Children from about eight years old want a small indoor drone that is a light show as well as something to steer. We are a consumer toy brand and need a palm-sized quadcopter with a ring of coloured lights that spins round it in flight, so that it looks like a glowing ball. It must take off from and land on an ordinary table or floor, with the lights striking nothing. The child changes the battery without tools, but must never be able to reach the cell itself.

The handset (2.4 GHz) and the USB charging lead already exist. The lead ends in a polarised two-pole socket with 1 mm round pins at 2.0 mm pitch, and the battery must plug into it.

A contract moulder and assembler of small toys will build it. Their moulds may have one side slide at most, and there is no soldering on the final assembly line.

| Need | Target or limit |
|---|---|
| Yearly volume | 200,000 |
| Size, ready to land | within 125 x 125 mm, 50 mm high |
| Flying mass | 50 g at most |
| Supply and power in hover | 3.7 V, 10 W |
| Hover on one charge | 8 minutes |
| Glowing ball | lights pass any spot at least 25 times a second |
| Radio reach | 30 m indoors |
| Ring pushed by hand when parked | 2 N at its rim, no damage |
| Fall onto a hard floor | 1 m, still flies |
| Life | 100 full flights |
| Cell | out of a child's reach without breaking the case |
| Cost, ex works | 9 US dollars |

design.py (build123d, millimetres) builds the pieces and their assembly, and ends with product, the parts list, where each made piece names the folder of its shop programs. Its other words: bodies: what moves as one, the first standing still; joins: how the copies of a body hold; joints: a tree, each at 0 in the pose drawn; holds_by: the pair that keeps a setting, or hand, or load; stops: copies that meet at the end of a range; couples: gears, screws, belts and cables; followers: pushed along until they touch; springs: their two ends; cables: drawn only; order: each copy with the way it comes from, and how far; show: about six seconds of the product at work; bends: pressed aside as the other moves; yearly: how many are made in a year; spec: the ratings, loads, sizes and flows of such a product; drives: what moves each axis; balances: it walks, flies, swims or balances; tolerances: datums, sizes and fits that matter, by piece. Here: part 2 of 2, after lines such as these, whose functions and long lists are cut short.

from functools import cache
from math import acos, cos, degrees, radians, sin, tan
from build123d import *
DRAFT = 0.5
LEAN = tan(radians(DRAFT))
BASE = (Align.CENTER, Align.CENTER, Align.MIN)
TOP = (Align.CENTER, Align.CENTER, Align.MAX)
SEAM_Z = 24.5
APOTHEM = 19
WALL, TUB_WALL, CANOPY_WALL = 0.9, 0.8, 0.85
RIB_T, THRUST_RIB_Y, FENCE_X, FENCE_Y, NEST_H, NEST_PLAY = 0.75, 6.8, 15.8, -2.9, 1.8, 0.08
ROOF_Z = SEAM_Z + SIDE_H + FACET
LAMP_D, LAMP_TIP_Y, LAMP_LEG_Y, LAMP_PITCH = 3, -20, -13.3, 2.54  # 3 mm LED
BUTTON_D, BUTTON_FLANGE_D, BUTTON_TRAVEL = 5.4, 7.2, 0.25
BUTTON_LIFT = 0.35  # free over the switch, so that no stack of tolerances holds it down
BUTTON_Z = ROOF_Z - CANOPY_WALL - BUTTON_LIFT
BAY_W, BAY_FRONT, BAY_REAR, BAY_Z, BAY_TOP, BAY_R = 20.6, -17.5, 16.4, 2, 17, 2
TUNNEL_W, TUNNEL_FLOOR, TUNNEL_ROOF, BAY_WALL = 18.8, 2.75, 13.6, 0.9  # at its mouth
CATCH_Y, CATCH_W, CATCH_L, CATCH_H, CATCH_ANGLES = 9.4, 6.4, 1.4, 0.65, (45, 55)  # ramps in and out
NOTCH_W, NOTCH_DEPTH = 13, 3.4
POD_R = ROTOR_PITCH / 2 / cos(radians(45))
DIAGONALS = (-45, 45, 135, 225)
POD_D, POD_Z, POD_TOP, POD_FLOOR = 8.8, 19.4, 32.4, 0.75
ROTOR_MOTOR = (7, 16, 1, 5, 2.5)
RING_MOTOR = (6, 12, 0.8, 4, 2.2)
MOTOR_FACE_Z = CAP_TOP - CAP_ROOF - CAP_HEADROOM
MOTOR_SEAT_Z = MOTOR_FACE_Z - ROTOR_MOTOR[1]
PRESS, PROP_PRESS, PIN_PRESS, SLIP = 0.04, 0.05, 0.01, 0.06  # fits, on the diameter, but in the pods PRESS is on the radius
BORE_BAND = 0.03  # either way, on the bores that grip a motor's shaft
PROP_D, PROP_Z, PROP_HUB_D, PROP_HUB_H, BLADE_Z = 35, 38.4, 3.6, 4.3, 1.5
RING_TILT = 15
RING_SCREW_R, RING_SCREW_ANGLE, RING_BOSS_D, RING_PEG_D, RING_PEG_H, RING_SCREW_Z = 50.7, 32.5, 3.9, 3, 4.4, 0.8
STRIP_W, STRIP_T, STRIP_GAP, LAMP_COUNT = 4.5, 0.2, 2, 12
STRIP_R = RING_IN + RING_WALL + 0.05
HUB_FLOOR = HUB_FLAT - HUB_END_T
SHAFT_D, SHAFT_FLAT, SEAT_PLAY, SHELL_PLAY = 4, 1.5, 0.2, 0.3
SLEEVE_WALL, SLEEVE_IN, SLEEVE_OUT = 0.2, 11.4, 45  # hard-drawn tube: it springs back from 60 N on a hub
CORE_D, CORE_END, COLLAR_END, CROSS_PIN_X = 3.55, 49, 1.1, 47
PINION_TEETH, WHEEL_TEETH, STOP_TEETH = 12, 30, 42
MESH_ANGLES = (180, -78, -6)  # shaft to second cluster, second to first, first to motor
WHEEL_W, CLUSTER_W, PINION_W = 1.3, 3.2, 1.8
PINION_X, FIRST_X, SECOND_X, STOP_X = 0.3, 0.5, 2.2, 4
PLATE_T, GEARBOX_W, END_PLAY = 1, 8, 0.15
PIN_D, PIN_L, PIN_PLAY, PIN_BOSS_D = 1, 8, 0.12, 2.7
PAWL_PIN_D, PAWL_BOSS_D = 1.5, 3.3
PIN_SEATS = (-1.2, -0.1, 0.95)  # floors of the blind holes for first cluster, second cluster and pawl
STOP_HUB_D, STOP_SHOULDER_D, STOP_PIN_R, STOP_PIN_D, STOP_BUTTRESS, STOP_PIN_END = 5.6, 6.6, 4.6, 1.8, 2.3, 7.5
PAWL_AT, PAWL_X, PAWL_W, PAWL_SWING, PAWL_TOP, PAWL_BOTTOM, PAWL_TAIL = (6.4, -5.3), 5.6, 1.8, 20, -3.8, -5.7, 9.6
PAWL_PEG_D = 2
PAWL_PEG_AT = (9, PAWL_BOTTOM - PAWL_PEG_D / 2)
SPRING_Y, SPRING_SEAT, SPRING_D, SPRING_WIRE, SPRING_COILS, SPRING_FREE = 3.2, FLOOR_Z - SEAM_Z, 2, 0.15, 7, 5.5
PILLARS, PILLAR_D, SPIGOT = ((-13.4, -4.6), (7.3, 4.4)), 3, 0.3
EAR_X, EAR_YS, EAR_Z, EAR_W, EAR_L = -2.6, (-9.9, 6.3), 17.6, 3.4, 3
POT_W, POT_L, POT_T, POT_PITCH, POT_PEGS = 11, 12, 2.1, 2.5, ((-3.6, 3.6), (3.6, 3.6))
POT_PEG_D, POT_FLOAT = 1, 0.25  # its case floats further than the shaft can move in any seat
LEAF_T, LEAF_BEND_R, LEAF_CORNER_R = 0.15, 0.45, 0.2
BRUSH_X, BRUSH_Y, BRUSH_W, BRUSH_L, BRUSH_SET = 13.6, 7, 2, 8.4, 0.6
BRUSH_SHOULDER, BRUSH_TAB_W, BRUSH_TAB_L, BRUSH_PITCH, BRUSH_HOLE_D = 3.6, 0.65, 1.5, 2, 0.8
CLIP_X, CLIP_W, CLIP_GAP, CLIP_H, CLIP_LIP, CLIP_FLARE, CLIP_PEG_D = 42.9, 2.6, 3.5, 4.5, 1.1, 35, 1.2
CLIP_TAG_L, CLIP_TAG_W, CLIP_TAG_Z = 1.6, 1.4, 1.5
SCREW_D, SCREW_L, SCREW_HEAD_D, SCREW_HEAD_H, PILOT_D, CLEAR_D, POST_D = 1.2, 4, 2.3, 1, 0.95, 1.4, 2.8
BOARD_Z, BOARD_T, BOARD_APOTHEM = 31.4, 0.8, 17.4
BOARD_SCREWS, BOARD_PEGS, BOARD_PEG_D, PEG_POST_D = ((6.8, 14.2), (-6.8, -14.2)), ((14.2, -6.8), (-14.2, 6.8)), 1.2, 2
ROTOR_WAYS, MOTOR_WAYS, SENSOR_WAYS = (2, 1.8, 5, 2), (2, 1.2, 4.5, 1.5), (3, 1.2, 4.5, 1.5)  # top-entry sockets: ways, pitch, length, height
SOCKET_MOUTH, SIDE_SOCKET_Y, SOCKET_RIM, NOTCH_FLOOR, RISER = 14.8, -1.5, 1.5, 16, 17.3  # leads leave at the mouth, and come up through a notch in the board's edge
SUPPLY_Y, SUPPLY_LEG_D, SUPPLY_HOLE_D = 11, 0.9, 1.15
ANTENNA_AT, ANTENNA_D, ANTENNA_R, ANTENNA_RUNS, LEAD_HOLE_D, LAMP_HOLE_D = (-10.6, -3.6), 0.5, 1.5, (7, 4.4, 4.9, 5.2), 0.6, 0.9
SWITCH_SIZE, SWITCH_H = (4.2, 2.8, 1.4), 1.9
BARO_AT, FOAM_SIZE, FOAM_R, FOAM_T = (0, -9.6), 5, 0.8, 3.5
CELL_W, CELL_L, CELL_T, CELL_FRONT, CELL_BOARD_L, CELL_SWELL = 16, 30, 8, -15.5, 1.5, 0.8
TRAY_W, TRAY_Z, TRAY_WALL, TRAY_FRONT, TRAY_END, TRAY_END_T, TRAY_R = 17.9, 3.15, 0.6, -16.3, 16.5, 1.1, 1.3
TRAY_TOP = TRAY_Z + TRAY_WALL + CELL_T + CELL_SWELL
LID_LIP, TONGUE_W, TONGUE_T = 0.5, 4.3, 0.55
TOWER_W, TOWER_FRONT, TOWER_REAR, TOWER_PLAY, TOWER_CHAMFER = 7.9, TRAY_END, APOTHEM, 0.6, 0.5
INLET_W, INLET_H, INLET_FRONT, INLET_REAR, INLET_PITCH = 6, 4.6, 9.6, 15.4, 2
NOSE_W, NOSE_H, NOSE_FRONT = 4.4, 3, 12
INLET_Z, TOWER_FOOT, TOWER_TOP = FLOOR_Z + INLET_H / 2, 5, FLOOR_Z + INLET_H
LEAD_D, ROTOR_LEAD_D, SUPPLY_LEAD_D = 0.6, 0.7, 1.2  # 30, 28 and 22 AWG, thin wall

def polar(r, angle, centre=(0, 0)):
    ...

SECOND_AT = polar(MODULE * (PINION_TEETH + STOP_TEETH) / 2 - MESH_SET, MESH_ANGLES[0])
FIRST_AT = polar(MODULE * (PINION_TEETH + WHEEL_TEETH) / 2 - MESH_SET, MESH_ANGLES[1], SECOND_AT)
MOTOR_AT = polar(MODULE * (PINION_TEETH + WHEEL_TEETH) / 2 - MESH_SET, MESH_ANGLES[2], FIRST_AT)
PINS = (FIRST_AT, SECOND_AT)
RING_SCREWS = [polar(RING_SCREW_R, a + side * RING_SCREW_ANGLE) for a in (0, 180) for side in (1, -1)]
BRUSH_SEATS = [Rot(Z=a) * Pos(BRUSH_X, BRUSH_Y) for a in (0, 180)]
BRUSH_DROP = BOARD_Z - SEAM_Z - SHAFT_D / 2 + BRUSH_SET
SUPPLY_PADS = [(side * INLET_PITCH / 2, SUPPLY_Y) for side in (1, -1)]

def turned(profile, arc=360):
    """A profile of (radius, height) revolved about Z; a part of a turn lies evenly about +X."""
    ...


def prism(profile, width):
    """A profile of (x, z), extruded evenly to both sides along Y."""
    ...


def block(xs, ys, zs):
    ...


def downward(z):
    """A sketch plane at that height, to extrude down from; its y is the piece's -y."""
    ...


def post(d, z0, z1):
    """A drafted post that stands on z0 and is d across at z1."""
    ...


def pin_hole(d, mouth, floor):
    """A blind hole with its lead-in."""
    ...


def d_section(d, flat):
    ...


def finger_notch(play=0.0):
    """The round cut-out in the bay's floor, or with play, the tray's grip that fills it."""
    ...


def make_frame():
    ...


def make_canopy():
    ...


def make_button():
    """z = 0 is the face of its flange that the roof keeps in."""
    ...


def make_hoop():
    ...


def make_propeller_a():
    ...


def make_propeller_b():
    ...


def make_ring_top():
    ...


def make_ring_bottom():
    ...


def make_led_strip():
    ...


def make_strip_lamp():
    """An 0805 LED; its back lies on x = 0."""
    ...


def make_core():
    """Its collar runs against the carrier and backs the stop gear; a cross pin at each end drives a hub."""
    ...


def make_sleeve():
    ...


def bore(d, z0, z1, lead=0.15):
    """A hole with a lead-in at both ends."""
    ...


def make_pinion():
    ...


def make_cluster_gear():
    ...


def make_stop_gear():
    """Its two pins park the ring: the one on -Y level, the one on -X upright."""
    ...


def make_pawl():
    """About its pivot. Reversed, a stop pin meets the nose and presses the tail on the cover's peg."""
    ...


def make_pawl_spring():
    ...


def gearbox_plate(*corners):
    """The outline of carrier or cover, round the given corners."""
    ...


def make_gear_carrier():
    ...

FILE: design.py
def make_gear_cover():
    """z = 0 is its inner face."""
    with BuildPart() as cover:
        with BuildSketch():
            add(gearbox_plate(PILLARS[0], FIRST_AT, PAWL_PEG_AT, PILLARS[1], POT_PEGS[0], SECOND_AT))
            with Locations(*PILLARS):
                Circle(PILLAR_D / 2 + WALL - 0.1)
        extrude(amount=PLATE_T)
        for at, seat, start in zip(PINS, PIN_SEATS, (FIRST_X, SECOND_X)):  # blind holes, which keep the pins in
            mouth = start + CLUSTER_W + END_PLAY - GEARBOX_W
            with Locations(at):
                add(post(PIN_BOSS_D, 0, mouth))
                add(pin_hole(PIN_D + SLIP, mouth, seat + PIN_L + 0.12 - GEARBOX_W), mode=Mode.SUBTRACT)
        mouth = PAWL_X + PAWL_W + END_PLAY - GEARBOX_W
        with Locations(PAWL_AT):  # the pawl's pin bears right through it, and a buttress of the frame keeps it in
            add(post(PAWL_BOSS_D, 0, mouth))
            add(pin_hole(PAWL_PIN_D + SLIP, mouth, PLATE_T), mode=Mode.SUBTRACT)
        with Locations(PAWL_PEG_AT):
            add(post(PAWL_PEG_D - 0.02, 0, PAWL_X - GEARBOX_W - 0.1))
        with Locations(*PILLARS):  # the pillars' ends locate it
            add(turned([(0, 0), (PILLAR_D / 2, 0), (PILLAR_D / 2 - 0.07, SPIGOT), (CLEAR_D / 2, SPIGOT), (CLEAR_D / 2, PLATE_T), (0, PLATE_T)]), mode=Mode.SUBTRACT)
        with Locations(*POT_PEGS):
            add(bore(POT_PEG_D + 2 * POT_FLOAT, 0, PLATE_T, 0.1), mode=Mode.SUBTRACT)
        add(bore(STOP_HUB_D + SEAT_PLAY, 0, PLATE_T), mode=Mode.SUBTRACT)
    return cover.part


def bent_strip(middle, width):
    """A strip of LEAF_T whose middle runs through these points of (y, z); it is width wide along X."""
    with BuildPart() as strip:
        with BuildLine(Plane.YZ) as path:
            FilletPolyline(*middle, radius=LEAF_BEND_R + LEAF_T / 2)
        with BuildSketch(Plane(path.line @ 0, x_dir=(1, 0, 0), z_dir=path.line % 0)):
            Rectangle(width, LEAF_T)
        sweep(path=path.line)
    return strip.part


def brush_outline(end):
    """Seen square to its leg, from the tabs that go through the board down to end."""
    leaf, shoulder, outer, inner = BRUSH_W / 2, BRUSH_SHOULDER / 2, (BRUSH_PITCH + BRUSH_TAB_W) / 2, (BRUSH_PITCH - BRUSH_TAB_W) / 2
    right = [(leaf, end), (leaf, -2.8), (shoulder, -1.2), (shoulder, 0), (outer, 0), (outer, BRUSH_TAB_L), (inner, BRUSH_TAB_L), (inner, 0)]
    return right + [(-x, y) for x, y in right[::-1]]


def make_brush():
    """z = 0 is the board's underside; the leaf runs toward -Y."""
    # drawn free; fitted, the sleeve lifts its leaf by BRUSH_SET, for 0.14 N
    low = LEAF_T / 2 - BRUSH_DROP
    with BuildPart() as brush:
        add(bent_strip([(0, BRUSH_TAB_L), (0, low), (-BRUSH_L, low)], BRUSH_SHOULDER + 1))
        with BuildSketch(Plane.XZ):
            Polygon(*brush_outline(-BRUSH_DROP - 1), align=None)
        extrude(amount=BRUSH_L + 1, both=True, mode=Mode.INTERSECT)
    return brush.part


def make_hub_clip():
    """z = 0 is the hub's floor. The strip's lead is soldered to its tag on the bench."""
    # drawn free; fitted, the sleeve spreads its jaws, for 0.4 N each
    jaw = (CLIP_GAP + LEAF_T) / 2
    right = [(jaw, LEAF_T / 2), (jaw, CLIP_H), polar(CLIP_LIP, 90 - CLIP_FLARE, (jaw, CLIP_H))]
    with BuildPart() as clip:
        add(bent_strip([(-y, z) for y, z in right[::-1]] + right, CLIP_W))
        with BuildSketch(Plane.XZ.offset(-CLIP_GAP / 2)):
            with Locations((CLIP_W / 2, CLIP_TAG_Z)):
                Rectangle(CLIP_TAG_L, CLIP_TAG_W, align=(Align.MIN, Align.CENTER))
            with Locations(((CLIP_W + CLIP_TAG_L) / 2, CLIP_TAG_Z)):
                Circle(LEAD_HOLE_D / 2, mode=Mode.SUBTRACT)
        extrude(amount=-LEAF_T)
        Cylinder(CLIP_PEG_D / 2 + SLIP, 1, mode=Mode.SUBTRACT)
    return clip.part


# Battery case

def tray_room():
    with BuildPart() as room:
        with BuildSketch(downward(TRAY_TOP)):
            with Locations((0, -(TRAY_FRONT + TRAY_WALL + TRAY_END) / 2)):
                Rectangle(TRAY_W - 2 * TRAY_WALL, TRAY_END - TRAY_FRONT - TRAY_WALL)
        extrude(amount=TRAY_TOP - TRAY_Z - TRAY_WALL, taper=DRAFT)
        fillet([e for e in room.edges() if e.center().Z < TRAY_TOP - 1], TRAY_R - TRAY_WALL)
        with BuildSketch(downward(TOWER_TOP)):  # shaft for the leads
            with Locations((0, TRAY_WALL + 0.05 - TOWER_REAR)):
                Rectangle(NOSE_W + 0.2, TOWER_REAR - TOWER_FRONT, align=(Align.CENTER, Align.MIN))
        extrude(amount=TOWER_TOP - TOWER_FOOT - WALL, taper=DRAFT)
    return room.part


def make_battery_tray():
    with BuildPart() as tray:
        down = downward(TRAY_TOP)
        with BuildSketch(down):
            with Locations((0, -(TRAY_FRONT + TRAY_END + 0.5) / 2)):
                Rectangle(TRAY_W, TRAY_END + 0.5 - TRAY_FRONT)
        extrude(amount=TRAY_TOP - TRAY_Z, taper=DRAFT)
        fillet([e for e in tray.edges() if e.center().Y < TRAY_END and e.center().Z < TRAY_TOP - 1], TRAY_R)
        with BuildPart() as end:
            with BuildSketch(down):
                with Locations((0, -TRAY_END - TRAY_END_T / 2)):
                    Rectangle(BAY_W, TRAY_END_T)
            extrude(amount=TRAY_TOP - BAY_Z, taper=DRAFT)
            fillet(end.edges().filter_by(Axis.Y).group_by(Axis.Z)[0], BAY_R)
        for plane, height, way in ((down, TRAY_TOP - TOWER_FOOT, -1), (Plane.XY.offset(TRAY_TOP), TOWER_TOP - TRAY_TOP, 1)):
            with BuildSketch(plane) as tower:  # its front edges lead it into the tub's slot
                with Locations((0, way * (TOWER_FRONT + TOWER_REAR) / 2)):
                    Rectangle(TOWER_W, TOWER_REAR - TOWER_FRONT)
                chamfer(tower.vertices().group_by(Axis.Y)[0 if way > 0 else -1], TOWER_CHAMFER)
            extrude(amount=height, taper=DRAFT)
        with BuildSketch(Plane.XY.offset(BAY_Z + 0.1)):  # finger grip, with a groove for the nail
            add(finger_notch(0.25))
        extrude(amount=TRAY_Z - BAY_Z)
        with BuildSketch(Plane.XY.offset(BAY_Z)):
            with Locations((0, BAY_REAR - 1.1)):
                Ellipse(NOTCH_W / 2 - 3, 0.8)
        extrude(amount=0.8, mode=Mode.SUBTRACT)
        catch = TUNNEL_FLOOR + (BAY_REAR - CATCH_Y) * LEAN - CATCH_H
        run_in, run_out = [(TRAY_Z + 0.1 - catch) / tan(radians(angle)) for angle in CATCH_ANGLES]
        add(prism([(CATCH_Y - run_in, TRAY_Z + 0.1), (CATCH_Y, catch), (CATCH_Y + 0.2, catch), (CATCH_Y + 0.2 + run_out, TRAY_Z + 0.1)], CATCH_W - 1.4), rotation=(0, 0, 90))
        add(tray_room(), mode=Mode.SUBTRACT)
        add(block((-(INLET_W + SLIP) / 2, (INLET_W + SLIP) / 2), (TOWER_FRONT + TRAY_WALL, TOWER_REAR - TRAY_WALL - 0.05), (INLET_Z - NOSE_H / 2, TOWER_TOP)), mode=Mode.SUBTRACT)
    return tray.part


def make_battery_lid():
    """z = 0 lies on the tray's rim, to which it is welded; its lips find the tray's walls."""
    rear, inside = TRAY_END + TRAY_END_T - 0.2, TRAY_W / 2 - TRAY_WALL - 0.05
    with BuildPart() as lid:
        with BuildSketch() as outline:
            with Locations((0, (TRAY_FRONT + rear) / 2)):
                Rectangle(TRAY_W, rear - TRAY_FRONT)
            fillet(outline.vertices().group_by(Axis.Y)[0], TRAY_R)
            with Locations((0, TOWER_FRONT - 0.1)):
                Rectangle(TOWER_W + 0.2, 2, align=(Align.CENTER, Align.MIN), mode=Mode.SUBTRACT)
            with Locations((0, TOWER_FRONT - 0.3)):  # the tongue's foot
                Rectangle(TONGUE_W, TONGUE_T + 0.2, align=(Align.CENTER, Align.MIN))
        extrude(amount=TRAY_WALL)
        with BuildSketch():
            with GridLocations(2 * inside - TRAY_WALL, TRAY_END - TRAY_FRONT - 9, 2, 2):
                Rectangle(TRAY_WALL, 5)
            with Locations((0, TRAY_FRONT + 1.5 * TRAY_WALL + 0.05)):
                Rectangle(5, TRAY_WALL)
        extrude(amount=-LID_LIP)
        with BuildSketch(Plane.XY.offset(TRAY_WALL)):  # a tongue before the leads closes the slot under the plug
            with Locations((0, TOWER_FRONT - 0.1)):
                Rectangle(TONGUE_W, TONGUE_T, align=(Align.CENTER, Align.MIN))
        extrude(amount=INLET_Z - NOSE_H / 2 - 0.1 - TRAY_TOP - TRAY_WALL, taper=DRAFT)
        skid = TUNNEL_ROOF - 0.25 - TRAY_TOP  # two skids under the bay's roof keep the catch down in its window
        with Locations((0, CATCH_Y)), GridLocations(TRAY_W - 3 * TRAY_WALL, 0, 2, 1):
            add(prism([(-3, TRAY_WALL), (-1.5, skid), (2, skid), (3, TRAY_WALL)], 2 * TRAY_WALL), rotation=(0, 0, 90))
    return lid.part


# Board and what is soldered to it

def socket_pins(ways, pitch, *_):
    return [(k - (ways - 1) / 2) * pitch for k in range(ways)]


# Each place is the middle of a socket's mouth, with +X the way that its leads leave
ROTOR_SOCKETS = [Rot(Z=a) * Pos(SOCKET_MOUTH, 0) for a in DIAGONALS]
SENSOR_SOCKET, MOTOR_SOCKET = [Rot(Z=a) * Pos(SOCKET_MOUTH, SIDE_SOCKET_Y) for a in (0, 180)]
SOCKETS = [*[(at, ROTOR_WAYS) for at in ROTOR_SOCKETS], (MOTOR_SOCKET, MOTOR_WAYS), (SENSOR_SOCKET, SENSOR_WAYS)]
LAMP_PADS = [(side * LAMP_PITCH / 2, LAMP_LEG_Y) for side in (-1, 1)]


def board_outline():
    with BuildSketch() as outline:
        RegularPolygon(BOARD_APOTHEM, 8, major_radius=False, rotation=22.5)
        for at, (ways, pitch, *_) in SOCKETS:
            with Locations(at * Pos(NOTCH_FLOOR - SOCKET_MOUTH, 0)):
                RectangleRounded(4, (ways - 1) * pitch + 2, 0.6, align=(Align.MIN, Align.CENTER), mode=Mode.SUBTRACT)
    return outline.sketch


def make_control_board():
    with BuildPart() as board:
        with BuildSketch():
            add(board_outline())
            with Locations(*BOARD_SCREWS, *BOARD_PEGS):
                Circle(CLEAR_D / 2, mode=Mode.SUBTRACT)
            with Locations(*BRUSH_SEATS), GridLocations(BRUSH_PITCH, 0, 2, 1):
                Circle(BRUSH_HOLE_D / 2, mode=Mode.SUBTRACT)
            with Locations(*LAMP_PADS):
                Circle(LAMP_HOLE_D / 2, mode=Mode.SUBTRACT)
            with Locations(ANTENNA_AT):
                Circle(LEAD_HOLE_D / 2, mode=Mode.SUBTRACT)
            with Locations(*SUPPLY_PADS):
                Circle(SUPPLY_HOLE_D / 2, mode=Mode.SUBTRACT)
        extrude(amount=BOARD_T)
    return board.part


def make_antenna():
    """A quarter wave at 2.4 GHz; it starts at the origin and runs down, then round three sides."""
    r, (drop, along, across, back) = ANTENNA_R, ANTENNA_RUNS
    z, x, y = -drop - r, along + 2 * r, -across - 2 * r
    with BuildPart() as antenna:
        with BuildLine() as path:
            FilletPolyline((0, 0, 0), (0, 0, z), (x, 0, z), (x, y, z), (x - back - r, y, z), radius=r)
        with BuildSketch():
            Circle(ANTENNA_D / 2)
        sweep(path=path.line)
    return antenna.part


def make_foam_pad():
    with BuildPart() as pad:
        with BuildSketch():
            RectangleRounded(FOAM_SIZE, FOAM_SIZE, FOAM_R)
        extrude(amount=FOAM_T)
    return pad.part


# Bought parts

def motor_can(d, length, shaft, _, nose):
    with BuildPart() as can:
        Cylinder(d / 2, length, align=TOP)
        fillet(can.edges().group_by(Axis.Z)[-1], 0.4)
        Cylinder(nose / 2, 0.5, align=BASE)
        with Locations((0, 0, -length)):
            Cylinder(d / 2 - 0.5, 0.8, mode=Mode.SUBTRACT)  # the rear cap lies inside the rim
        with Locations((0, 0, 0.5)):
            Hole(shaft / 2 + 0.03, length - 1.5)
    return can.part


def motor_shaft(_, length, shaft, out, __):
    with BuildPart() as rod:
        with Locations((0, 0, out)):
            Cylinder(shaft / 2, out + length - 3, align=TOP)
        chamfer(rod.edges().group_by(Axis.Z)[-1], 0.1)
    return rod.part


def make_rotor_motor():
    return motor_can(*ROTOR_MOTOR)


def make_rotor_shaft():
    return motor_shaft(*ROTOR_MOTOR)


def make_ring_motor():
    return motor_can(*RING_MOTOR)


def make_ring_motor_shaft():
    return motor_shaft(*RING_MOTOR)


def make_potentiometer():
    with BuildPart() as case:
        with BuildSketch() as outline:
            with Locations((0, (POT_W - POT_L) / 2)):
                Rectangle(POT_W, POT_L)
            chamfer(outline.vertices(), 1.2)
            Circle(3.05, mode=Mode.SUBTRACT)
        extrude(amount=POT_T)
        with Locations(*POT_PEGS):
            Cylinder(POT_PEG_D / 2, PLATE_T - 0.1, align=TOP)
        with Locations((0, POT_W / 2 - POT_L - 0.4, POT_T - 0.6)), GridLocations(POT_PITCH, 0, 3, 1):
            Box(0.9, 1, 0.3)
    return case.part


def make_potentiometer_rotor():
    with BuildPart() as rotor:
        with BuildSketch(Plane.XY.offset(0.1)):
            Circle(3)
            add(d_section(SHAFT_D + 0.04, SHAFT_FLAT + 0.02), mode=Mode.SUBTRACT)
        extrude(amount=POT_T - 0.1)
    return rotor.part


def dowel(d):
    with BuildPart() as pin:
        Cylinder(d / 2, PIN_L, align=BASE)
        chamfer(pin.edges().filter_by(GeomType.CIRCLE), 0.1)
    return pin.part


def make_pin():
    return dowel(PIN_D)


def make_pawl_pin():
    return dowel(PAWL_PIN_D)


def make_screw():
    r, head = SCREW_D / 2, SCREW_HEAD_D / 2
    with BuildPart() as screw:
        add(turned([(0, -SCREW_L), (0.1, -SCREW_L), (r, 0.96 - SCREW_L), (r, 0), (head, 0), (head, 0.55), (0.75, SCREW_HEAD_H), (0, SCREW_HEAD_H)]))
        with Locations((0, 0, SCREW_HEAD_H)), PolarLocations(0, 2, 0, 180):
            Box(1.2, 0.3, 0.55, align=TOP, mode=Mode.SUBTRACT)
    return screw.part


def socket(ways, pitch, length, height):
    """Its foot lies on z = 0 and its mouth on x = 0. The plug comes from above, keyed by a rib on one wall."""
    half = (ways - 1) * pitch / 2 + SOCKET_RIM
    with BuildPart() as body:
        add(block((-length, 0), (-half, half), (0, height)))
        add(block((0.7 - length, -0.5), (0.5 - half, half - 0.5), (0.3, height)), mode=Mode.SUBTRACT)
        add(block((-0.5, 0), (0.9 - half, half - 0.9), (0.3, height)), mode=Mode.SUBTRACT)
        add(block((-1.9, -1.3), (half - 0.8, half), (0, height)))
    return body.part


def plug(ways, pitch, length, height):
    half = (ways - 1) * pitch / 2 + SOCKET_RIM - 0.5 + PRESS / 2
    with BuildPart() as body:
        add(block((0.7 - length, -0.5), (-half, half), (0.3, height + 0.15)))
        chamfer(body.edges().group_by(Axis.Z)[0], 0.2)
        add(block((-1.95, -1.25), (half - 0.4, half), (0, height + 1)), mode=Mode.SUBTRACT)
        with Locations(*[(-0.5, y, height / 2 + 0.2) for y in socket_pins(ways, pitch)]):
            Box(0.8, 0.8, 0.8, mode=Mode.SUBTRACT)
    return body.part


def make_rotor_socket():
    return socket(*ROTOR_WAYS)


def make_rotor_plug():
    return plug(*ROTOR_WAYS)


def make_motor_socket():
    return socket(*MOTOR_WAYS)


def make_motor_plug():
    return plug(*MOTOR_WAYS)


def make_sensor_socket():
    return socket(*SENSOR_WAYS)


def make_sensor_plug():
    return plug(*SENSOR_WAYS)


def make_battery_socket():
    """z = 0 is its middle; the plug enters from +Y, and its two long legs are soldered into the board."""
    with BuildPart() as body:
        add(block((-INLET_W / 2, INLET_W / 2), (INLET_FRONT, INLET_REAR), (-INLET_H / 2, INLET_H / 2)))
        chamfer(body.edges().group_by(Axis.Z)[0], 0.3)
        add(block((-NOSE_W / 2, NOSE_W / 2), (NOSE_FRONT - 0.1, INLET_REAR), (-NOSE_H / 2, NOSE_H / 2)), mode=Mode.SUBTRACT)
        add(block((-0.6, 0.6), (NOSE_FRONT, INLET_REAR), (0, INLET_H)), mode=Mode.SUBTRACT)
        with Locations(*[(*at, INLET_H / 2) for at in SUPPLY_PADS]):
            Cylinder(SUPPLY_LEG_D / 2, BOARD_Z + BOARD_T + 0.6 - TOWER_TOP, align=BASE)
    return body.part


def make_battery_plug():
    with BuildPart() as body:
        add(block((-NOSE_W / 2, NOSE_W / 2), (NOSE_FRONT, TOWER_FRONT + TRAY_WALL), (-NOSE_H / 2, NOSE_H / 2)))
        chamfer(body.faces().sort_by(Axis.Y)[0].edges(), 0.4)
        add(block((-INLET_W / 2, INLET_W / 2), (TOWER_FRONT + TRAY_WALL, TOWER_REAR - TRAY_WALL - 0.1), (-NOSE_H / 2, NOSE_H / 2 + 0.5)))
        add(block((-0.5, 0.5), (NOSE_FRONT + 0.5, INLET_REAR), (0, NOSE_H / 2 + 0.6)))
    return body.part


def make_cell():
    with BuildPart() as cell:
        add(block((-CELL_W / 2, CELL_W / 2), (0, CELL_L), (0, CELL_T)))
        fillet(cell.edges().filter_by(Axis.Y), 2)
        fillet(cell.faces().sort_by(Axis.Y)[0].edges(), 0.8)
    return cell.part


def make_cell_board():
    with BuildPart() as board:
        add(block((1 - CELL_W / 2, CELL_W / 2 - 1), (CELL_L, CELL_L + CELL_BOARD_L), (2, CELL_T - 2)))
        fillet(board.faces().sort_by(Axis.Y)[-1].edges(), 0.5)
    return board.part


def make_front_lamp():
    """About the middle of its legs' bend; they are formed up into the board."""
    tip, rise = LAMP_TIP_Y - LAMP_LEG_Y, BOARD_Z + BOARD_T + 0.6 - SEAM_Z
    with BuildPart() as lamp:
        with BuildSketch() as profile:
            Polygon((0, tip), (LAMP_D / 2, tip), (LAMP_D / 2, tip + 4.2), (1.9, tip + 4.2), (1.9, tip + 5.2), (0, tip + 5.2), align=None)
            fillet(profile.vertices().group_by(Axis.Y)[0].sort_by(Axis.X)[-1], 1.4)
        revolve(axis=Axis.Y)
        for x, _ in LAMP_PADS:
            with BuildLine() as path:
                FilletPolyline((x, tip + 5, 0), (x, 0, 0), (x, 0, rise), radius=0.8)
            with BuildSketch(Plane((x, 0, rise))):
                Circle(0.25)
            sweep(path=path.line)
    return lamp.part


def make_switch():
    with BuildPart() as case:
        Box(*SWITCH_SIZE, align=BASE)
        with Locations((0, 0, SWITCH_SIZE[2])):
            Hole(0.85, 0.6 + BUTTON_TRAVEL)
    return case.part


def make_switch_plunger():
    with BuildPart() as plunger:
        with Locations((0, 0, SWITCH_H)):
            Cylinder(0.8, SWITCH_H - SWITCH_SIZE[2] + 0.6, align=TOP)
    return plunger.part


# Places

DRIVE = Pos(Z=SEAM_Z) * Location(Plane.YZ)
RING = Pos(Z=SEAM_Z) * Rot(X=-RING_TILT)
SHAFT = DRIVE * Rot(Z=-RING_TILT)
PODS = [Rot(Z=a) * Pos(POD_R, 0) for a in DIAGONALS]
UNDER_BOARD, ON_BOARD = Pos(Z=BOARD_Z), Pos(Z=BOARD_Z + BOARD_T)
CLIP_SEATS = [RING * Rot(Z=a) * Pos(CLIP_X, 0, -HUB_FLOOR) for a in (0, 180)]
FLIP = Rot(X=180)
CELL_PLACE = Pos(0, CELL_FRONT, TRAY_Z + TRAY_WALL)


def meshed(turn, teeth, toward, other):
    """The turn of a gear of other teeth that lies toward that angle from one with the given turn."""
    return toward + 180 + 180 / other - (turn - toward) * teeth / other


SECOND_TURN = meshed(-RING_TILT, STOP_TEETH, MESH_ANGLES[0], PINION_TEETH)
FIRST_TURN = meshed(SECOND_TURN, WHEEL_TEETH, MESH_ANGLES[1], PINION_TEETH)
MOTOR_TURN = meshed(FIRST_TURN, WHEEL_TEETH, MESH_ANGLES[2], PINION_TEETH)


def strip_lamps(colour):
    return [RING * Rot(Z=360 * k / LAMP_COUNT) * Pos(STRIP_R + STRIP_T, 0) for k in range(colour, LAMP_COUNT, 3)]


# Leads

def lead(colour, points, body="frame", d=LEAD_D, place=Location()):
    """A wire through points of (x, y, z, the way that it runs there)."""
    put = lambda v: (place * Pos(v)).position
    spots = [(put(Vector(x, y, z)), put(Vector(way)) - put(Vector())) for x, y, z, way in points]
    return {"d": d, "finish": f"{colour} plastic", "through": [[body, [round(v, 2) for v in at], [round(v, 3) for v in way.normalized()]] for at, way in spots]}


UP, DOWN = (0, 0, 1), (0, 0, -1)
RIGHT, LEFT, REAR, FRONT = (1, 0, 0), (-1, 0, 0), (0, 1, 0), (0, -1, 0)


def over_the_edge(y, ways):
    """The end of a lead that rises beside the board at +X, and bends through the notch into its plug."""
    z, r = BOARD_Z + BOARD_T + ways[3] / 2 + 0.2, RISER - SOCKET_MOUTH
    return [(RISER, y, z - r, UP), (SOCKET_MOUTH, y, z, LEFT), (SOCKET_MOUTH - 0.9, y, z, LEFT)]


def rotor_leads():
    """White and red are the motors' plus leads, and go to pin 1 of their sockets."""
    colours, low, r = (("white", "black"), ("red", "blue")), POD_Z + POD_FLOOR + 0.42, RISER - SOCKET_MOUTH
    return [lead(colours[k % 2][j], [(POD_R + 0.6, y / 2, MOTOR_SEAT_Z + 0.4, (-1, 0, -0.8)), (POD_R - 2, y / 2, low, LEFT), (RISER + r, y / 2, low, LEFT), (RISER, y / 2, low + r, UP), *over_the_edge(y, ROTOR_WAYS)],
                 d=ROTOR_LEAD_D, place=Rot(Z=a)) for k, a in enumerate(DIAGONALS) for j, y in enumerate(socket_pins(*ROTOR_WAYS)[::-1])]


def drive_leads():
    """Each rises at its own side of the tub, behind the fence."""
    def rise(k, pin, ways):
        return [(RISER, FENCE_Y - 0.9 - 0.7 * k, SEAM_Z + 0.5, UP), *over_the_edge(SIDE_SOCKET_Y + pin, ways)]

    rear, y, z = PLATE_T + RING_MOTOR[1] - 0.4, -MOTOR_AT[0], SEAM_Z + MOTOR_AT[1]
    motor = [lead(colour, [(rear, y + 0.5 - k, z, RIGHT), (FENCE_X - 0.6 - 0.7 * k, y - 1.9 - 0.5 * k, z, FRONT), (FENCE_X - 0.6 - 0.7 * k, FENCE_Y - 0.9 - 0.7 * k, z + 2.3, (0.3, -0.2, 1)), *rise(k, pin, MOTOR_WAYS)], place=Rot(Z=180))
             for k, (colour, pin) in enumerate(zip(("red", "blue"), socket_pins(*MOTOR_WAYS)[::-1]))]
    x, z = GEARBOX_W + PLATE_T + POT_T - 0.45, SEAM_Z + POT_W / 2 - POT_L - 0.6
    sensor = [lead(colour, [(x, (1 - k) * POT_PITCH, z, RIGHT), (FENCE_X - 0.9 - 0.8 * k, -0.6 - 1.6 * k, z, (0.4 * k, -1, 0)), (FENCE_X - 0.5, FENCE_Y - 0.9 - 0.7 * k, z + 1.9, (0.5, -0.2, 1)), *rise(k, pin, SENSOR_WAYS)])
              for k, (colour, pin) in enumerate(zip(("orange", "yellow", "brown"), socket_pins(*SENSOR_WAYS)[::-1]))]
    return motor + sensor


def supply_leads():
    board_end, riser, z = CELL_FRONT + CELL_L + CELL_BOARD_L, TOWER_REAR - TRAY_WALL - 0.8, TRAY_Z + TRAY_WALL + CELL_T / 2
    return [lead(colour, [(x, board_end, z, (0, 1, 0.75)), (x, riser, z + 3.2, UP), (x, riser, INLET_Z - NOSE_H / 2, UP)], d=SUPPLY_LEAD_D)
            for colour, x in (("red", INLET_PITCH / 2), ("black", -INLET_PITCH / 2))]


def strip_leads():
    tag = (CLIP_X + (CLIP_W + CLIP_TAG_L) / 2, CLIP_GAP / 2 + LEAF_T, CLIP_TAG_Z - HUB_FLOOR)
    way = [(*tag, (1, 0.4, 0)), (CROSS_PIN_X + 1, 2.6, tag[2] + 0.4, (1, 0, 0.3)), (STRIP_R - 0.08, 2.6, -0.8, (1, 0, 0.1))]
    return [lead(colour, way, body="ring", place=RING * Rot(Z=a)) for colour, a in (("red", 0), ("black", 180))]


if __name__ == "__main__":
    screw, pin, brush, sleeve, cluster, lamp = make_screw(), make_pin(), make_brush(), make_sleeve(), make_cluster_gear(), make_strip_lamp()
    can, rod, prop_a, prop_b = make_rotor_motor(), make_rotor_shaft(), make_propeller_a(), make_propeller_b()
    rotor_socket, rotor_plug, clip = make_rotor_socket(), make_rotor_plug(), make_hub_clip()
    assembly = Compound(children=[
        Location() * make_frame(),  # Frame-1
        Location() * make_canopy(),  # Canopy-1
        Pos(Z=BUTTON_Z) * make_button(),  # Button-1
        Location() * make_hoop(),  # Hoop-1
        *[at * Pos(Z=MOTOR_FACE_Z) * can for at in PODS],  # Rotor motor
        *[at * Pos(Z=MOTOR_FACE_Z) * rod for at in PODS],  # Rotor shaft
        *[Pos(*polar(POD_R, a), PROP_Z) * prop_a for a in DIAGONALS[0::2]],  # Propeller A
        *[Pos(*polar(POD_R, a), PROP_Z) * prop_b for a in DIAGONALS[1::2]],  # Propeller B
        RING * make_ring_top(),  # Ring top-1
        RING * FLIP * make_ring_bottom(),  # Ring bottom-1
        *[RING * Pos(*at, RING_SCREW_Z) * screw for at in RING_SCREWS],  # Ring screw
        RING * make_led_strip(),  # LED strip-1
        *[at * lamp for at in strip_lamps(0)],  # Red LED
        *[at * lamp for at in strip_lamps(1)],  # Green LED
        *[at * lamp for at in strip_lamps(2)],  # Blue LED
        SHAFT * make_core(),  # Shaft core-1
        *[RING * Pos(side * CROSS_PIN_X, 0, -PIN_L / 2) * pin for side in (1, -1)],  # Cross pin
        *[SHAFT * Pos(Z=x) * sleeve for x in (SLEEVE_IN, -SLEEVE_OUT)],  # Sleeve
        *[at * clip for at in CLIP_SEATS],  # Hub clip
        *[UNDER_BOARD * at * brush for at in BRUSH_SEATS],  # Brush
        DRIVE * make_gear_carrier(),  # Gear carrier-1
        DRIVE * Pos(Z=GEARBOX_W) * make_gear_cover(),  # Gear cover-1
        *[DRIVE * Pos(*at, GEARBOX_W + PLATE_T) * screw for at in PILLARS],  # Cover screw
        *[Pos(EAR_X, y, EAR_Z + PLATE_T) * screw for y in EAR_YS],  # Carrier screw
        *[DRIVE * Pos(*at, seat) * pin for at, seat in zip(PINS, PIN_SEATS)],  # Gear pin
        DRIVE * Pos(*PAWL_AT, PIN_SEATS[2]) * make_pawl_pin(),  # Pawl pin-1
        DRIVE * Pos(*MOTOR_AT, -PLATE_T) * make_ring_motor(),  # Ring motor-1
        DRIVE * Pos(*MOTOR_AT, -PLATE_T) * make_ring_motor_shaft(),  # Ring motor shaft-1
        DRIVE * Location((*MOTOR_AT, PINION_X), MOTOR_TURN) * make_pinion(),  # Pinion-1
        DRIVE * Location((*FIRST_AT, FIRST_X), FIRST_TURN) * cluster,  # Cluster gear-1
        DRIVE * Location((*SECOND_AT, SECOND_X), SECOND_TURN) * cluster,  # Cluster gear-2
        SHAFT * make_stop_gear(),  # Stop gear-1
        DRIVE * Pos(*PAWL_AT, PAWL_X) * make_pawl(),  # Pawl-1

        Pos(PAWL_X + PAWL_W / 2, SPRING_Y, SEAM_Z + SPRING_SEAT) * make_pawl_spring(),  # Pawl spring-1
        DRIVE * Pos(Z=GEARBOX_W + PLATE_T) * make_potentiometer(),  # Potentiometer-1
        SHAFT * Pos(Z=GEARBOX_W + PLATE_T) * make_potentiometer_rotor(),  # Potentiometer rotor-1
        UNDER_BOARD * make_control_board(),  # Control board-1
        *[Pos(*at, BOARD_Z + BOARD_T) * screw for at in BOARD_SCREWS],  # Board screw
        *[ON_BOARD * at * rotor_socket for at in ROTOR_SOCKETS],  # Rotor socket
        *[ON_BOARD * at * rotor_plug for at in ROTOR_SOCKETS],  # Rotor plug
        ON_BOARD * MOTOR_SOCKET * make_motor_socket(),  # Motor socket-1
        ON_BOARD * MOTOR_SOCKET * make_motor_plug(),  # Motor plug-1
        ON_BOARD * SENSOR_SOCKET * make_sensor_socket(),  # Sensor socket-1
        ON_BOARD * SENSOR_SOCKET * make_sensor_plug(),  # Sensor plug-1
        Pos(0, LAMP_LEG_Y, SEAM_Z) * make_front_lamp(),  # Front lamp-1
        Pos(*ANTENNA_AT, BOARD_Z + BOARD_T + 0.4) * make_antenna(),  # Antenna-1
        ON_BOARD * make_switch(),  # Power switch-1
        ON_BOARD * make_switch_plunger(),  # Switch plunger-1
        ON_BOARD * Pos(*BARO_AT) * make_foam_pad(),  # Foam pad-1
        Pos(Z=INLET_Z) * make_battery_socket(),  # Battery socket-1
        Pos(Z=INLET_Z) * make_battery_plug(),  # Battery plug-1
        Location() * make_battery_tray(),  # Battery tray-1
        Pos(Z=TRAY_TOP) * make_battery_lid(),  # Battery lid-1
        CELL_PLACE * make_cell(),  # Cell-1
        CELL_PLACE * make_cell_board(),  # Cell board-1
    ])


def copies(name, count):
    return [f"{name}-{k + 1}" for k in range(count)]


def made(folder, material, finish, **more):
    return {"folder": folder, "material": material, "finish": finish, **more}


def bought(name, material, finish, grams, **more):
    return {"bought": name, "material": material, "finish": finish, "grams": grams, **more}


def step(names, way, travel):
    return {"put": names, "from": list(way), "travel": travel}


def on_drive(at, x):
    return [x, at[0], SEAM_Z + at[1]]


ROTOR_UNIT = "coreless motor 7 x 16, shaft 1, 3.7 V, 63000 rpm, 0.65 ohm"
RING_UNIT = "coreless motor 6 x 12, shaft 0.8, 3.7 V, 48000 rpm"
POT_UNIT = "endless rotary position sensor (potentiometer) 10k, 11 x 12 x 2.1, hollow rotor with 4 mm D bore"
STRIP_UNIT = "flexible LED strip 3.7 V 0.5 W, 4.5 x 330, twelve 0805 LEDs with resistors"
CELL_UNIT = "lithium polymer pouch cell 801630, 3.7 V, 350 mAh, 25 C, 50 C burst, with protection board and thermistor"
SWITCH_UNIT = "tactile switch 4.2 x 2.8 x 1.9, surface mount, 1.6 N, with its own return spring"
SCREW = {"bought": "TAPPING 1.2x4", "finish": "blackened steel"}
ROTORS = ("front right rotor", "rear right rotor", "rear left rotor", "front left rotor")
PROPELLERS = ("Propeller A-1", "Propeller B-1", "Propeller A-2", "Propeller B-2")
RING_UP = (0, sin(radians(RING_TILT)), cos(radians(RING_TILT)))
RING_DOWN = tuple(-v for v in RING_UP)
STRIP_PARTS = ["LED strip-1", *[c for colour in ("Red", "Green", "Blue") for c in copies(f"{colour} LED", LAMP_COUNT // 3)]]
PIVOTS = [*copies("Gear pin", 2), "Pawl pin-1"]
TOP_SOCKETS, PLUGS = [[*copies(f"Rotor {part}", 4), f"Motor {part}-1", f"Sensor {part}-1"] for part in ("socket", "plug")]
HANGING = ["Front lamp-1", "Antenna-1", *copies("Brush", 2), "Battery socket-1"]


def flying(turns, ring):
    return {**{name: (-1) ** k * 360 * turns for k, name in enumerate(ROTORS)}, "ring": ring}


product = {
    "name": "Mini quadcopter with a spinning LED ring",
    "yearly": 200000,
    "pieces": {
        "Frame": made("frame", "PP", "#2c2c2e plastic"),
        "Canopy": made("canopy", "PP", "white plastic"),
        "Button": made("button", "ABS", "white plastic"),
        "Hoop": made("hoop", "PA6", "white plastic"),
        "Propeller A": made("propeller_a", "PA6", "#2c2c2e plastic"),
        "Propeller B": made("propeller_b", "PA6", "#2c2c2e plastic"),
        "Ring top": made("ring_top", "PP", "translucent white plastic"),
        "Ring bottom": made("ring_bottom", "PP", "translucent white plastic"),
        "Shaft core": made("core", "PA6-GF30", "black plastic"),
        "Sleeve": made("sleeve", "stainless steel 304", "nickel"),
        "Brush": made("brush", "phosphor bronze", "gold", flexible=True),
        "Hub clip": made("hub_clip", "phosphor bronze", "tin", flexible=True),
        "Gear carrier": made("gear_carrier", "PA6", "grey plastic"),
        "Gear cover": made("gear_cover", "PA6", "grey plastic"),
        "Pinion": made("pinion", "acetal (POM)", "white plastic"),
        "Cluster gear": made("cluster_gear", "acetal (POM)", "white plastic"),
        "Stop gear": made("stop_gear", "acetal (POM)", "white plastic"),
        "Pawl": made("pawl", "PA6", "grey plastic"),
        "Pawl spring": made("pawl_spring", "stainless steel 304", "steel"),
        "Battery tray": made("battery_tray", "PA6", "#1c1c1e plastic"),
        "Battery lid": made("battery_lid", "PA6", "#1c1c1e plastic"),
        "Control board": made("control_board", "FR4", "green"),
        "Antenna": made("antenna", "copper", "copper"),
        "Foam pad": made("foam_pad", "foam", "black foam"),
        "Rotor motor": bought(ROTOR_UNIT, "steel, nickel plated", "nickel", 2.5),
        "Rotor shaft": bought(ROTOR_UNIT, "stainless steel", "steel", 0.15),
        "Ring motor": bought(RING_UNIT, "steel, nickel plated", "nickel", 1.33),
        "Ring motor shaft": bought(RING_UNIT, "stainless steel", "steel", 0.068),
        "Potentiometer": bought(POT_UNIT, "PPS", "black plastic", 0.3),
        "Potentiometer rotor": bought(POT_UNIT, "PPS", "white plastic", 0.05),
        "LED strip": bought(STRIP_UNIT, "polyimide and copper", "white plastic", 0.5, flexible=True),
        "Red LED": bought(STRIP_UNIT, "epoxy", "#ff2020 plastic", 0.004),
        "Green LED": bought(STRIP_UNIT, "epoxy", "#30e030 plastic", 0.004),
        "Blue LED": bought(STRIP_UNIT, "epoxy", "#2090ff plastic", 0.004),
        "Front lamp": bought("white LED 3 mm, 3 V 20 mA, formed legs", "epoxy", "clear", 0.1),
        "Power switch": bought(SWITCH_UNIT, "PA6 and steel", "steel", 0.04),
        "Switch plunger": bought(SWITCH_UNIT, "PA6", "black plastic", 0.005),
        "Rotor socket": bought("low wire-to-board header 1.8 mm, 2 ways, top entry, 5 A", "PA6", "#efe8d4 plastic", 0.06),
        "Rotor plug": bought("low crimp plug 1.8 mm, 2 ways, keyed, 5 A", "PA6", "white plastic", 0.04),
        "Motor socket": bought("low wire-to-board header 1.2 mm, 2 ways, top entry, 2 A", "PA6", "#efe8d4 plastic", 0.04),
        "Motor plug": bought("low crimp plug 1.2 mm, 2 ways, keyed, 2 A", "PA6", "white plastic", 0.025),
        "Sensor socket": bought("low wire-to-board header 1.2 mm, 3 ways, top entry, 2 A", "PA6", "#efe8d4 plastic", 0.05),
        "Sensor plug": bought("low crimp plug 1.2 mm, 3 ways, keyed, 2 A", "PA6", "white plastic", 0.035),
        "Battery socket": bought("battery socket 2.0 mm, 2 poles, polarised, 1 mm round pins, right angle, long legs, 9 A, 15 A burst", "PA6", "white plastic", 0.31),
        "Battery plug": bought("battery plug 2.0 mm, 2 poles, polarised, for 1 mm round pins, 9 A, 15 A burst", "PA6", "white plastic", 0.12),
        "Cell": bought(CELL_UNIT, "foil pouch, lithium polymer", "silver foil", 8.0),
        "Cell board": bought(CELL_UNIT, "circuit board under polyimide tape", "yellow tape", 0.4),
        "Gear pin": {"bought": "ISO2338 1x8"},
        "Pawl pin": {"bought": "ISO2338 1.5x8"},
        "Cross pin": {"bought": "ISO2338 1x8"},
        **{f"{where} screw": SCREW for where in ("Ring", "Cover", "Carrier", "Board")},
    },
    "tolerances": {name: {"features": [{"at": [0, 0, length / 2], "size": [-BORE_BAND, BORE_BAND]}]}
                   for name, length in (("Propeller A", PROP_HUB_H), ("Propeller B", PROP_HUB_H), ("Pinion", PINION_W))},
    "bodies": {
        "frame": ["Frame-1"],
        **{name: [f"Rotor shaft-{k + 1}", PROPELLERS[k]] for k, name in enumerate(ROTORS)},
        "ring": ["Ring top-1", "Ring bottom-1", *copies("Ring screw", 4), *STRIP_PARTS, "Shaft core-1", *copies("Cross pin", 2), *copies("Sleeve", 2), *copies("Hub clip", 2), "Stop gear-1", "Potentiometer rotor-1"],
        "second gear": ["Cluster gear-2"],
        "first gear": ["Cluster gear-1"],
        "ring motor": ["Ring motor shaft-1", "Pinion-1"],
        "pawl": ["Pawl-1"],
        "button": ["Button-1", "Switch plunger-1"],  # the button only rests on the plunger, and alone has the lift
    },
    "joins": [
        ["Canopy-1", "Frame-1", "snap"], ["Hoop-1", "Frame-1", "snap"], ["Battery tray-1", "Frame-1", "snap"], ["Ring top-1", "Ring bottom-1", "snap"],
        *[[c, "Frame-1", "press"] for c in copies("Rotor motor", 4)],
        *[[prop, f"Rotor shaft-{k + 1}", "press"] for k, prop in enumerate(PROPELLERS)],
        *[[c, "Gear carrier-1", "press"] for c in PIVOTS],
        ["Pinion-1", "Ring motor shaft-1", "press"], ["Stop gear-1", "Shaft core-1", "press"],
        ["Ring motor-1", "Gear carrier-1", "glue"],
        *[[c, "Shaft core-1", "glue"] for c in copies("Sleeve", 2)],
        *[[c, "Control board-1", "solder"] for c in (*TOP_SOCKETS, *HANGING, "Power switch-1")],
        # the plugs are pushed home by hand and hold by their contacts
        *[[a, b, "press"] for a, b in zip(PLUGS, TOP_SOCKETS)],
        ["Battery plug-1", "Battery tray-1", "glue"], ["Battery lid-1", "Battery tray-1", "weld"],
        *[[c, "LED strip-1", "solder"] for c in STRIP_PARTS[1:]],
        ["Cell-1", "Battery tray-1", "glue"], ["Foam pad-1", "Control board-1", "glue"],  # both by adhesive tape, the pad only beside its bare lane
    ],
    "joints": [
        *[{"name": name, "type": "hinge", "on": "frame", "moves": name, "at": [*polar(POD_R, a), MOTOR_FACE_Z], "axis": UP} for name, a in zip(ROTORS, DIAGONALS)],
        # endless forward only; backward the pawl stops it level or upright, and on the floor it stays level
        {"name": "ring", "type": "hinge", "on": "frame", "moves": "ring", "at": [APOTHEM, 0, SEAM_Z], "axis": LEFT},
        {"name": "second gear", "type": "hinge", "on": "frame", "moves": "second gear", "at": on_drive(SECOND_AT, SECOND_X + 1), "axis": LEFT},
        {"name": "first gear", "type": "hinge", "on": "frame", "moves": "first gear", "at": on_drive(FIRST_AT, FIRST_X + 1), "axis": LEFT},
        {"name": "ring motor", "type": "hinge", "on": "frame", "moves": "ring motor", "at": on_drive(MOTOR_AT, -PLATE_T), "axis": LEFT},
        {"name": "pawl", "type": "hinge", "on": "frame", "moves": "pawl", "at": on_drive(PAWL_AT, PAWL_X + 1), "axis": RIGHT, "range": [0, PAWL_SWING]},
        {"name": "button", "type": "slide", "on": "frame", "moves": "button", "at": [0, 0, ROOF_Z], "axis": DOWN, "range": [-BUTTON_LIFT, BUTTON_TRAVEL],
         "holds_by": ["Switch plunger-1", "Power switch-1"]},  # it keeps no setting: the switch's own spring returns it
    ],
    "stops": [
        {"joint": "pawl", "at": 0, "between": ["Pawl-1", "Gear cover-1"]},
        {"joint": "button", "at": -BUTTON_LIFT, "between": ["Button-1", "Canopy-1"]},
        {"joint": "button", "at": BUTTON_TRAVEL, "between": ["Switch plunger-1", "Power switch-1"]},
    ],
    "couples": [
        {"follows": "second gear", "drive": "ring", "ratio": -STOP_TEETH / PINION_TEETH, "between": ["Cluster gear-2", "Stop gear-1"]},
        {"follows": "first gear", "drive": "second gear", "ratio": -WHEEL_TEETH / PINION_TEETH, "between": ["Cluster gear-1", "Cluster gear-2"]},
        {"follows": "ring motor", "drive": "first gear", "ratio": -WHEEL_TEETH / PINION_TEETH, "between": ["Pinion-1", "Cluster gear-1"]},
    ],
    "followers": [{"joint": "pawl", "between": ["Pawl-1", "Stop gear-1"], "toward": -1}],
    "springs": [{"copy": "Pawl spring-1", "from": ["frame", on_drive((SPRING_Y, SPRING_SEAT), PAWL_X + PAWL_W / 2)], "to": ["pawl", on_drive((SPRING_Y, PAWL_BOTTOM), PAWL_X + PAWL_W / 2)]}],
    "bends": [[f"{contact}-{k}", f"Sleeve-{k}"] for contact in ("Brush", "Hub clip") for k in (1, 2)],
    # Rotors: at full throttle, on a 3.7 V cell with 0.1 ohm in it and its plug, 39,000 rpm and 69 g in all, 1.5 times the 45 g that the pieces weigh; it hovers at 33,000.
    # Ring: 0.2 mN m at the motor, 0.6 at stall, through 21.9 to 1 at 70 %. It is ramped over a second, which takes 0.6 mN m, and governed to 900 rpm. Its stops bear 0.34 N m.
    "drives": [
        *[{"joint": name, "by": [f"Rotor motor-{k + 1}", f"Rotor shaft-{k + 1}"], "rated": 0.00075, "peak": 0.0027, "speed": 240000} for k, name in enumerate(ROTORS)],
        {"joint": "ring", "by": ["Ring motor-1", "Ring motor shaft-1"], "rated": 0.003, "peak": 0.009, "speed": 5400},
    ],
    "balances": True,
    # VBAT, 3.0 to 4.2 V: cell, its protection board, the tray's plug, socket J7. 2.9 A in the hover, 6.5 A at full throttle, 14 A if all four rotors jam, until they are cut.
    # +3V0, 60 mA: regulator U5, latched on by the button SW1; it feeds processor U1, inertial sensor U2, radio U3, barometer U4 and the potentiometer.
    # Rotor motors, 1.3 A each at full throttle, 4.8 A at stall: transistors Q1 to Q4 and sockets J1 to J4 (5 A each), flyback diodes, a pair of leads through each arm.
    # Pin 1 is VBAT and pin 2 the transistor: white and black on the anticlockwise motors at J1 and J3, red and blue on the clockwise ones at J2 and J4.
    # A shunt under each transistor tells the processor its current; it ramps the starts, and cuts the rotors when one draws over 2.5 A for 20 ms.
    # Ring motor, 0.3 A, 1 A at stall: H-bridge Q7 to Q10 (1.5 A), each on a line of its own, socket J5. Its two low sides brake the ring; it then backs it onto a stop and holds it there lightly for the landing.
    # Ring lights, 0.15 A: VBAT through switch Q6 and the 0.35 A resettable fuse F1, brushes J9 and J10, the sleeves, a clip and a lead in each hub. The sleeves are dead while the lights are off.
    # Potentiometer: socket J6, to the processor's converter. Front lamp D5: on Q5, which also works Q6.
    # Stop: at a second press of the button the processor lets go of U5, and the gate resistors shut every transistor.
    "cables": [*rotor_leads(), *drive_leads(), *supply_leads(), *strip_leads()],
    "order": [
        {"group": "shaft", "steps": [{"put": ["Shaft core-1"]}, step(["Stop gear-1"], RIGHT, 52)]},
        {"group": "drive", "steps": [
            {"put": ["Gear carrier-1"]},
            step(["Ring motor-1", "Ring motor shaft-1"], LEFT, 14),
            step(PIVOTS, RIGHT, 12),
            step(["Pinion-1"], RIGHT, 12),
            step(["Cluster gear-1"], RIGHT, 12),
            step(["Cluster gear-2"], RIGHT, 12),
            step(["@shaft"], RIGHT, 62),
            step(["Pawl-1"], RIGHT, 48),
            step(["Gear cover-1"], RIGHT, 48),
            step(copies("Cover screw", 2), RIGHT, 8),
            step(["Pawl spring-1"], DOWN, 6),  # it hangs on the pawl at its free length, until the frame's floor presses it
            step(["Potentiometer-1", "Potentiometer rotor-1"], RIGHT, 44),
            step(["Sleeve-1"], RIGHT, 40),
            step(["Sleeve-2"], LEFT, 40)]},
        {"group": "electronics", "steps": [
            {"put": ["Control board-1"]},
            step(["Power switch-1", "Switch plunger-1"], UP, 5),
            step(TOP_SOCKETS, UP, 5),
            step(HANGING, DOWN, 6),
            step(["Foam pad-1"], UP, 5)]},
        {"group": "top", "steps": [{"put": ["Canopy-1"]}, step(["Button-1"], DOWN, 16)]},
        {"group": "battery", "steps": [{"put": ["Battery tray-1"]}, step(["Cell-1", "Cell board-1"], UP, 16), step(["Battery lid-1"], UP, 8), step(["Battery plug-1"], UP, 6)]},
        {"group": "lower ring", "steps": [{"put": ["Ring bottom-1"]}, step(copies("Hub clip", 2), RING_UP, 10), step(STRIP_PARTS, RING_UP, 10)]},
        {"put": ["Frame-1"]},
        step(["@drive"], UP, 22),  # gears, pawl and seats get grease, the brushes' tracks contact grease
        step(copies("Carrier screw", 2), UP, 20),
        *[step([f"Rotor motor-{k}", f"Rotor shaft-{k}"], UP, 14) for k in (1, 2, 3, 4)],
        step(["@electronics"], UP, 26),  # the leads of motors and sensor hang out over the tub's rim meanwhile
        step(copies("Board screw", 2), UP, 16),
        step(PLUGS, UP, 8),
        step(["@top"], UP, 22),
        step(["Hoop-1"], UP, 14),
        step(["@battery"], REAR, 38),  # in use it slides out under the ring, which is parked level
        step(["@lower ring"], RING_DOWN, 42),
        step(copies("Cross pin", 2), RING_UP, 10),
        step(["Ring top-1"], RING_UP, 36),
        step(copies("Ring screw", 4), RING_UP, 10),
        step(list(PROPELLERS), UP, 8),
    ],
    "show": [
        {"move": {"button": BUTTON_TRAVEL}, "seconds": 0.3},
        {"light": True, "move": {"button": 0}, "seconds": 0.3},
        {"move": flying(3, 0), "seconds": 1},
        {"move": flying(15, 720), "seconds": 3, "steady": True},
        {"move": flying(19, 1080), "seconds": 1},
        {"move": flying(21, 1080 - RING_TILT), "seconds": 0.8},
    ],
    "spec": {"grams": 39, "volts": 3.7, "watts": 10, "run_hours": 0.13},
}
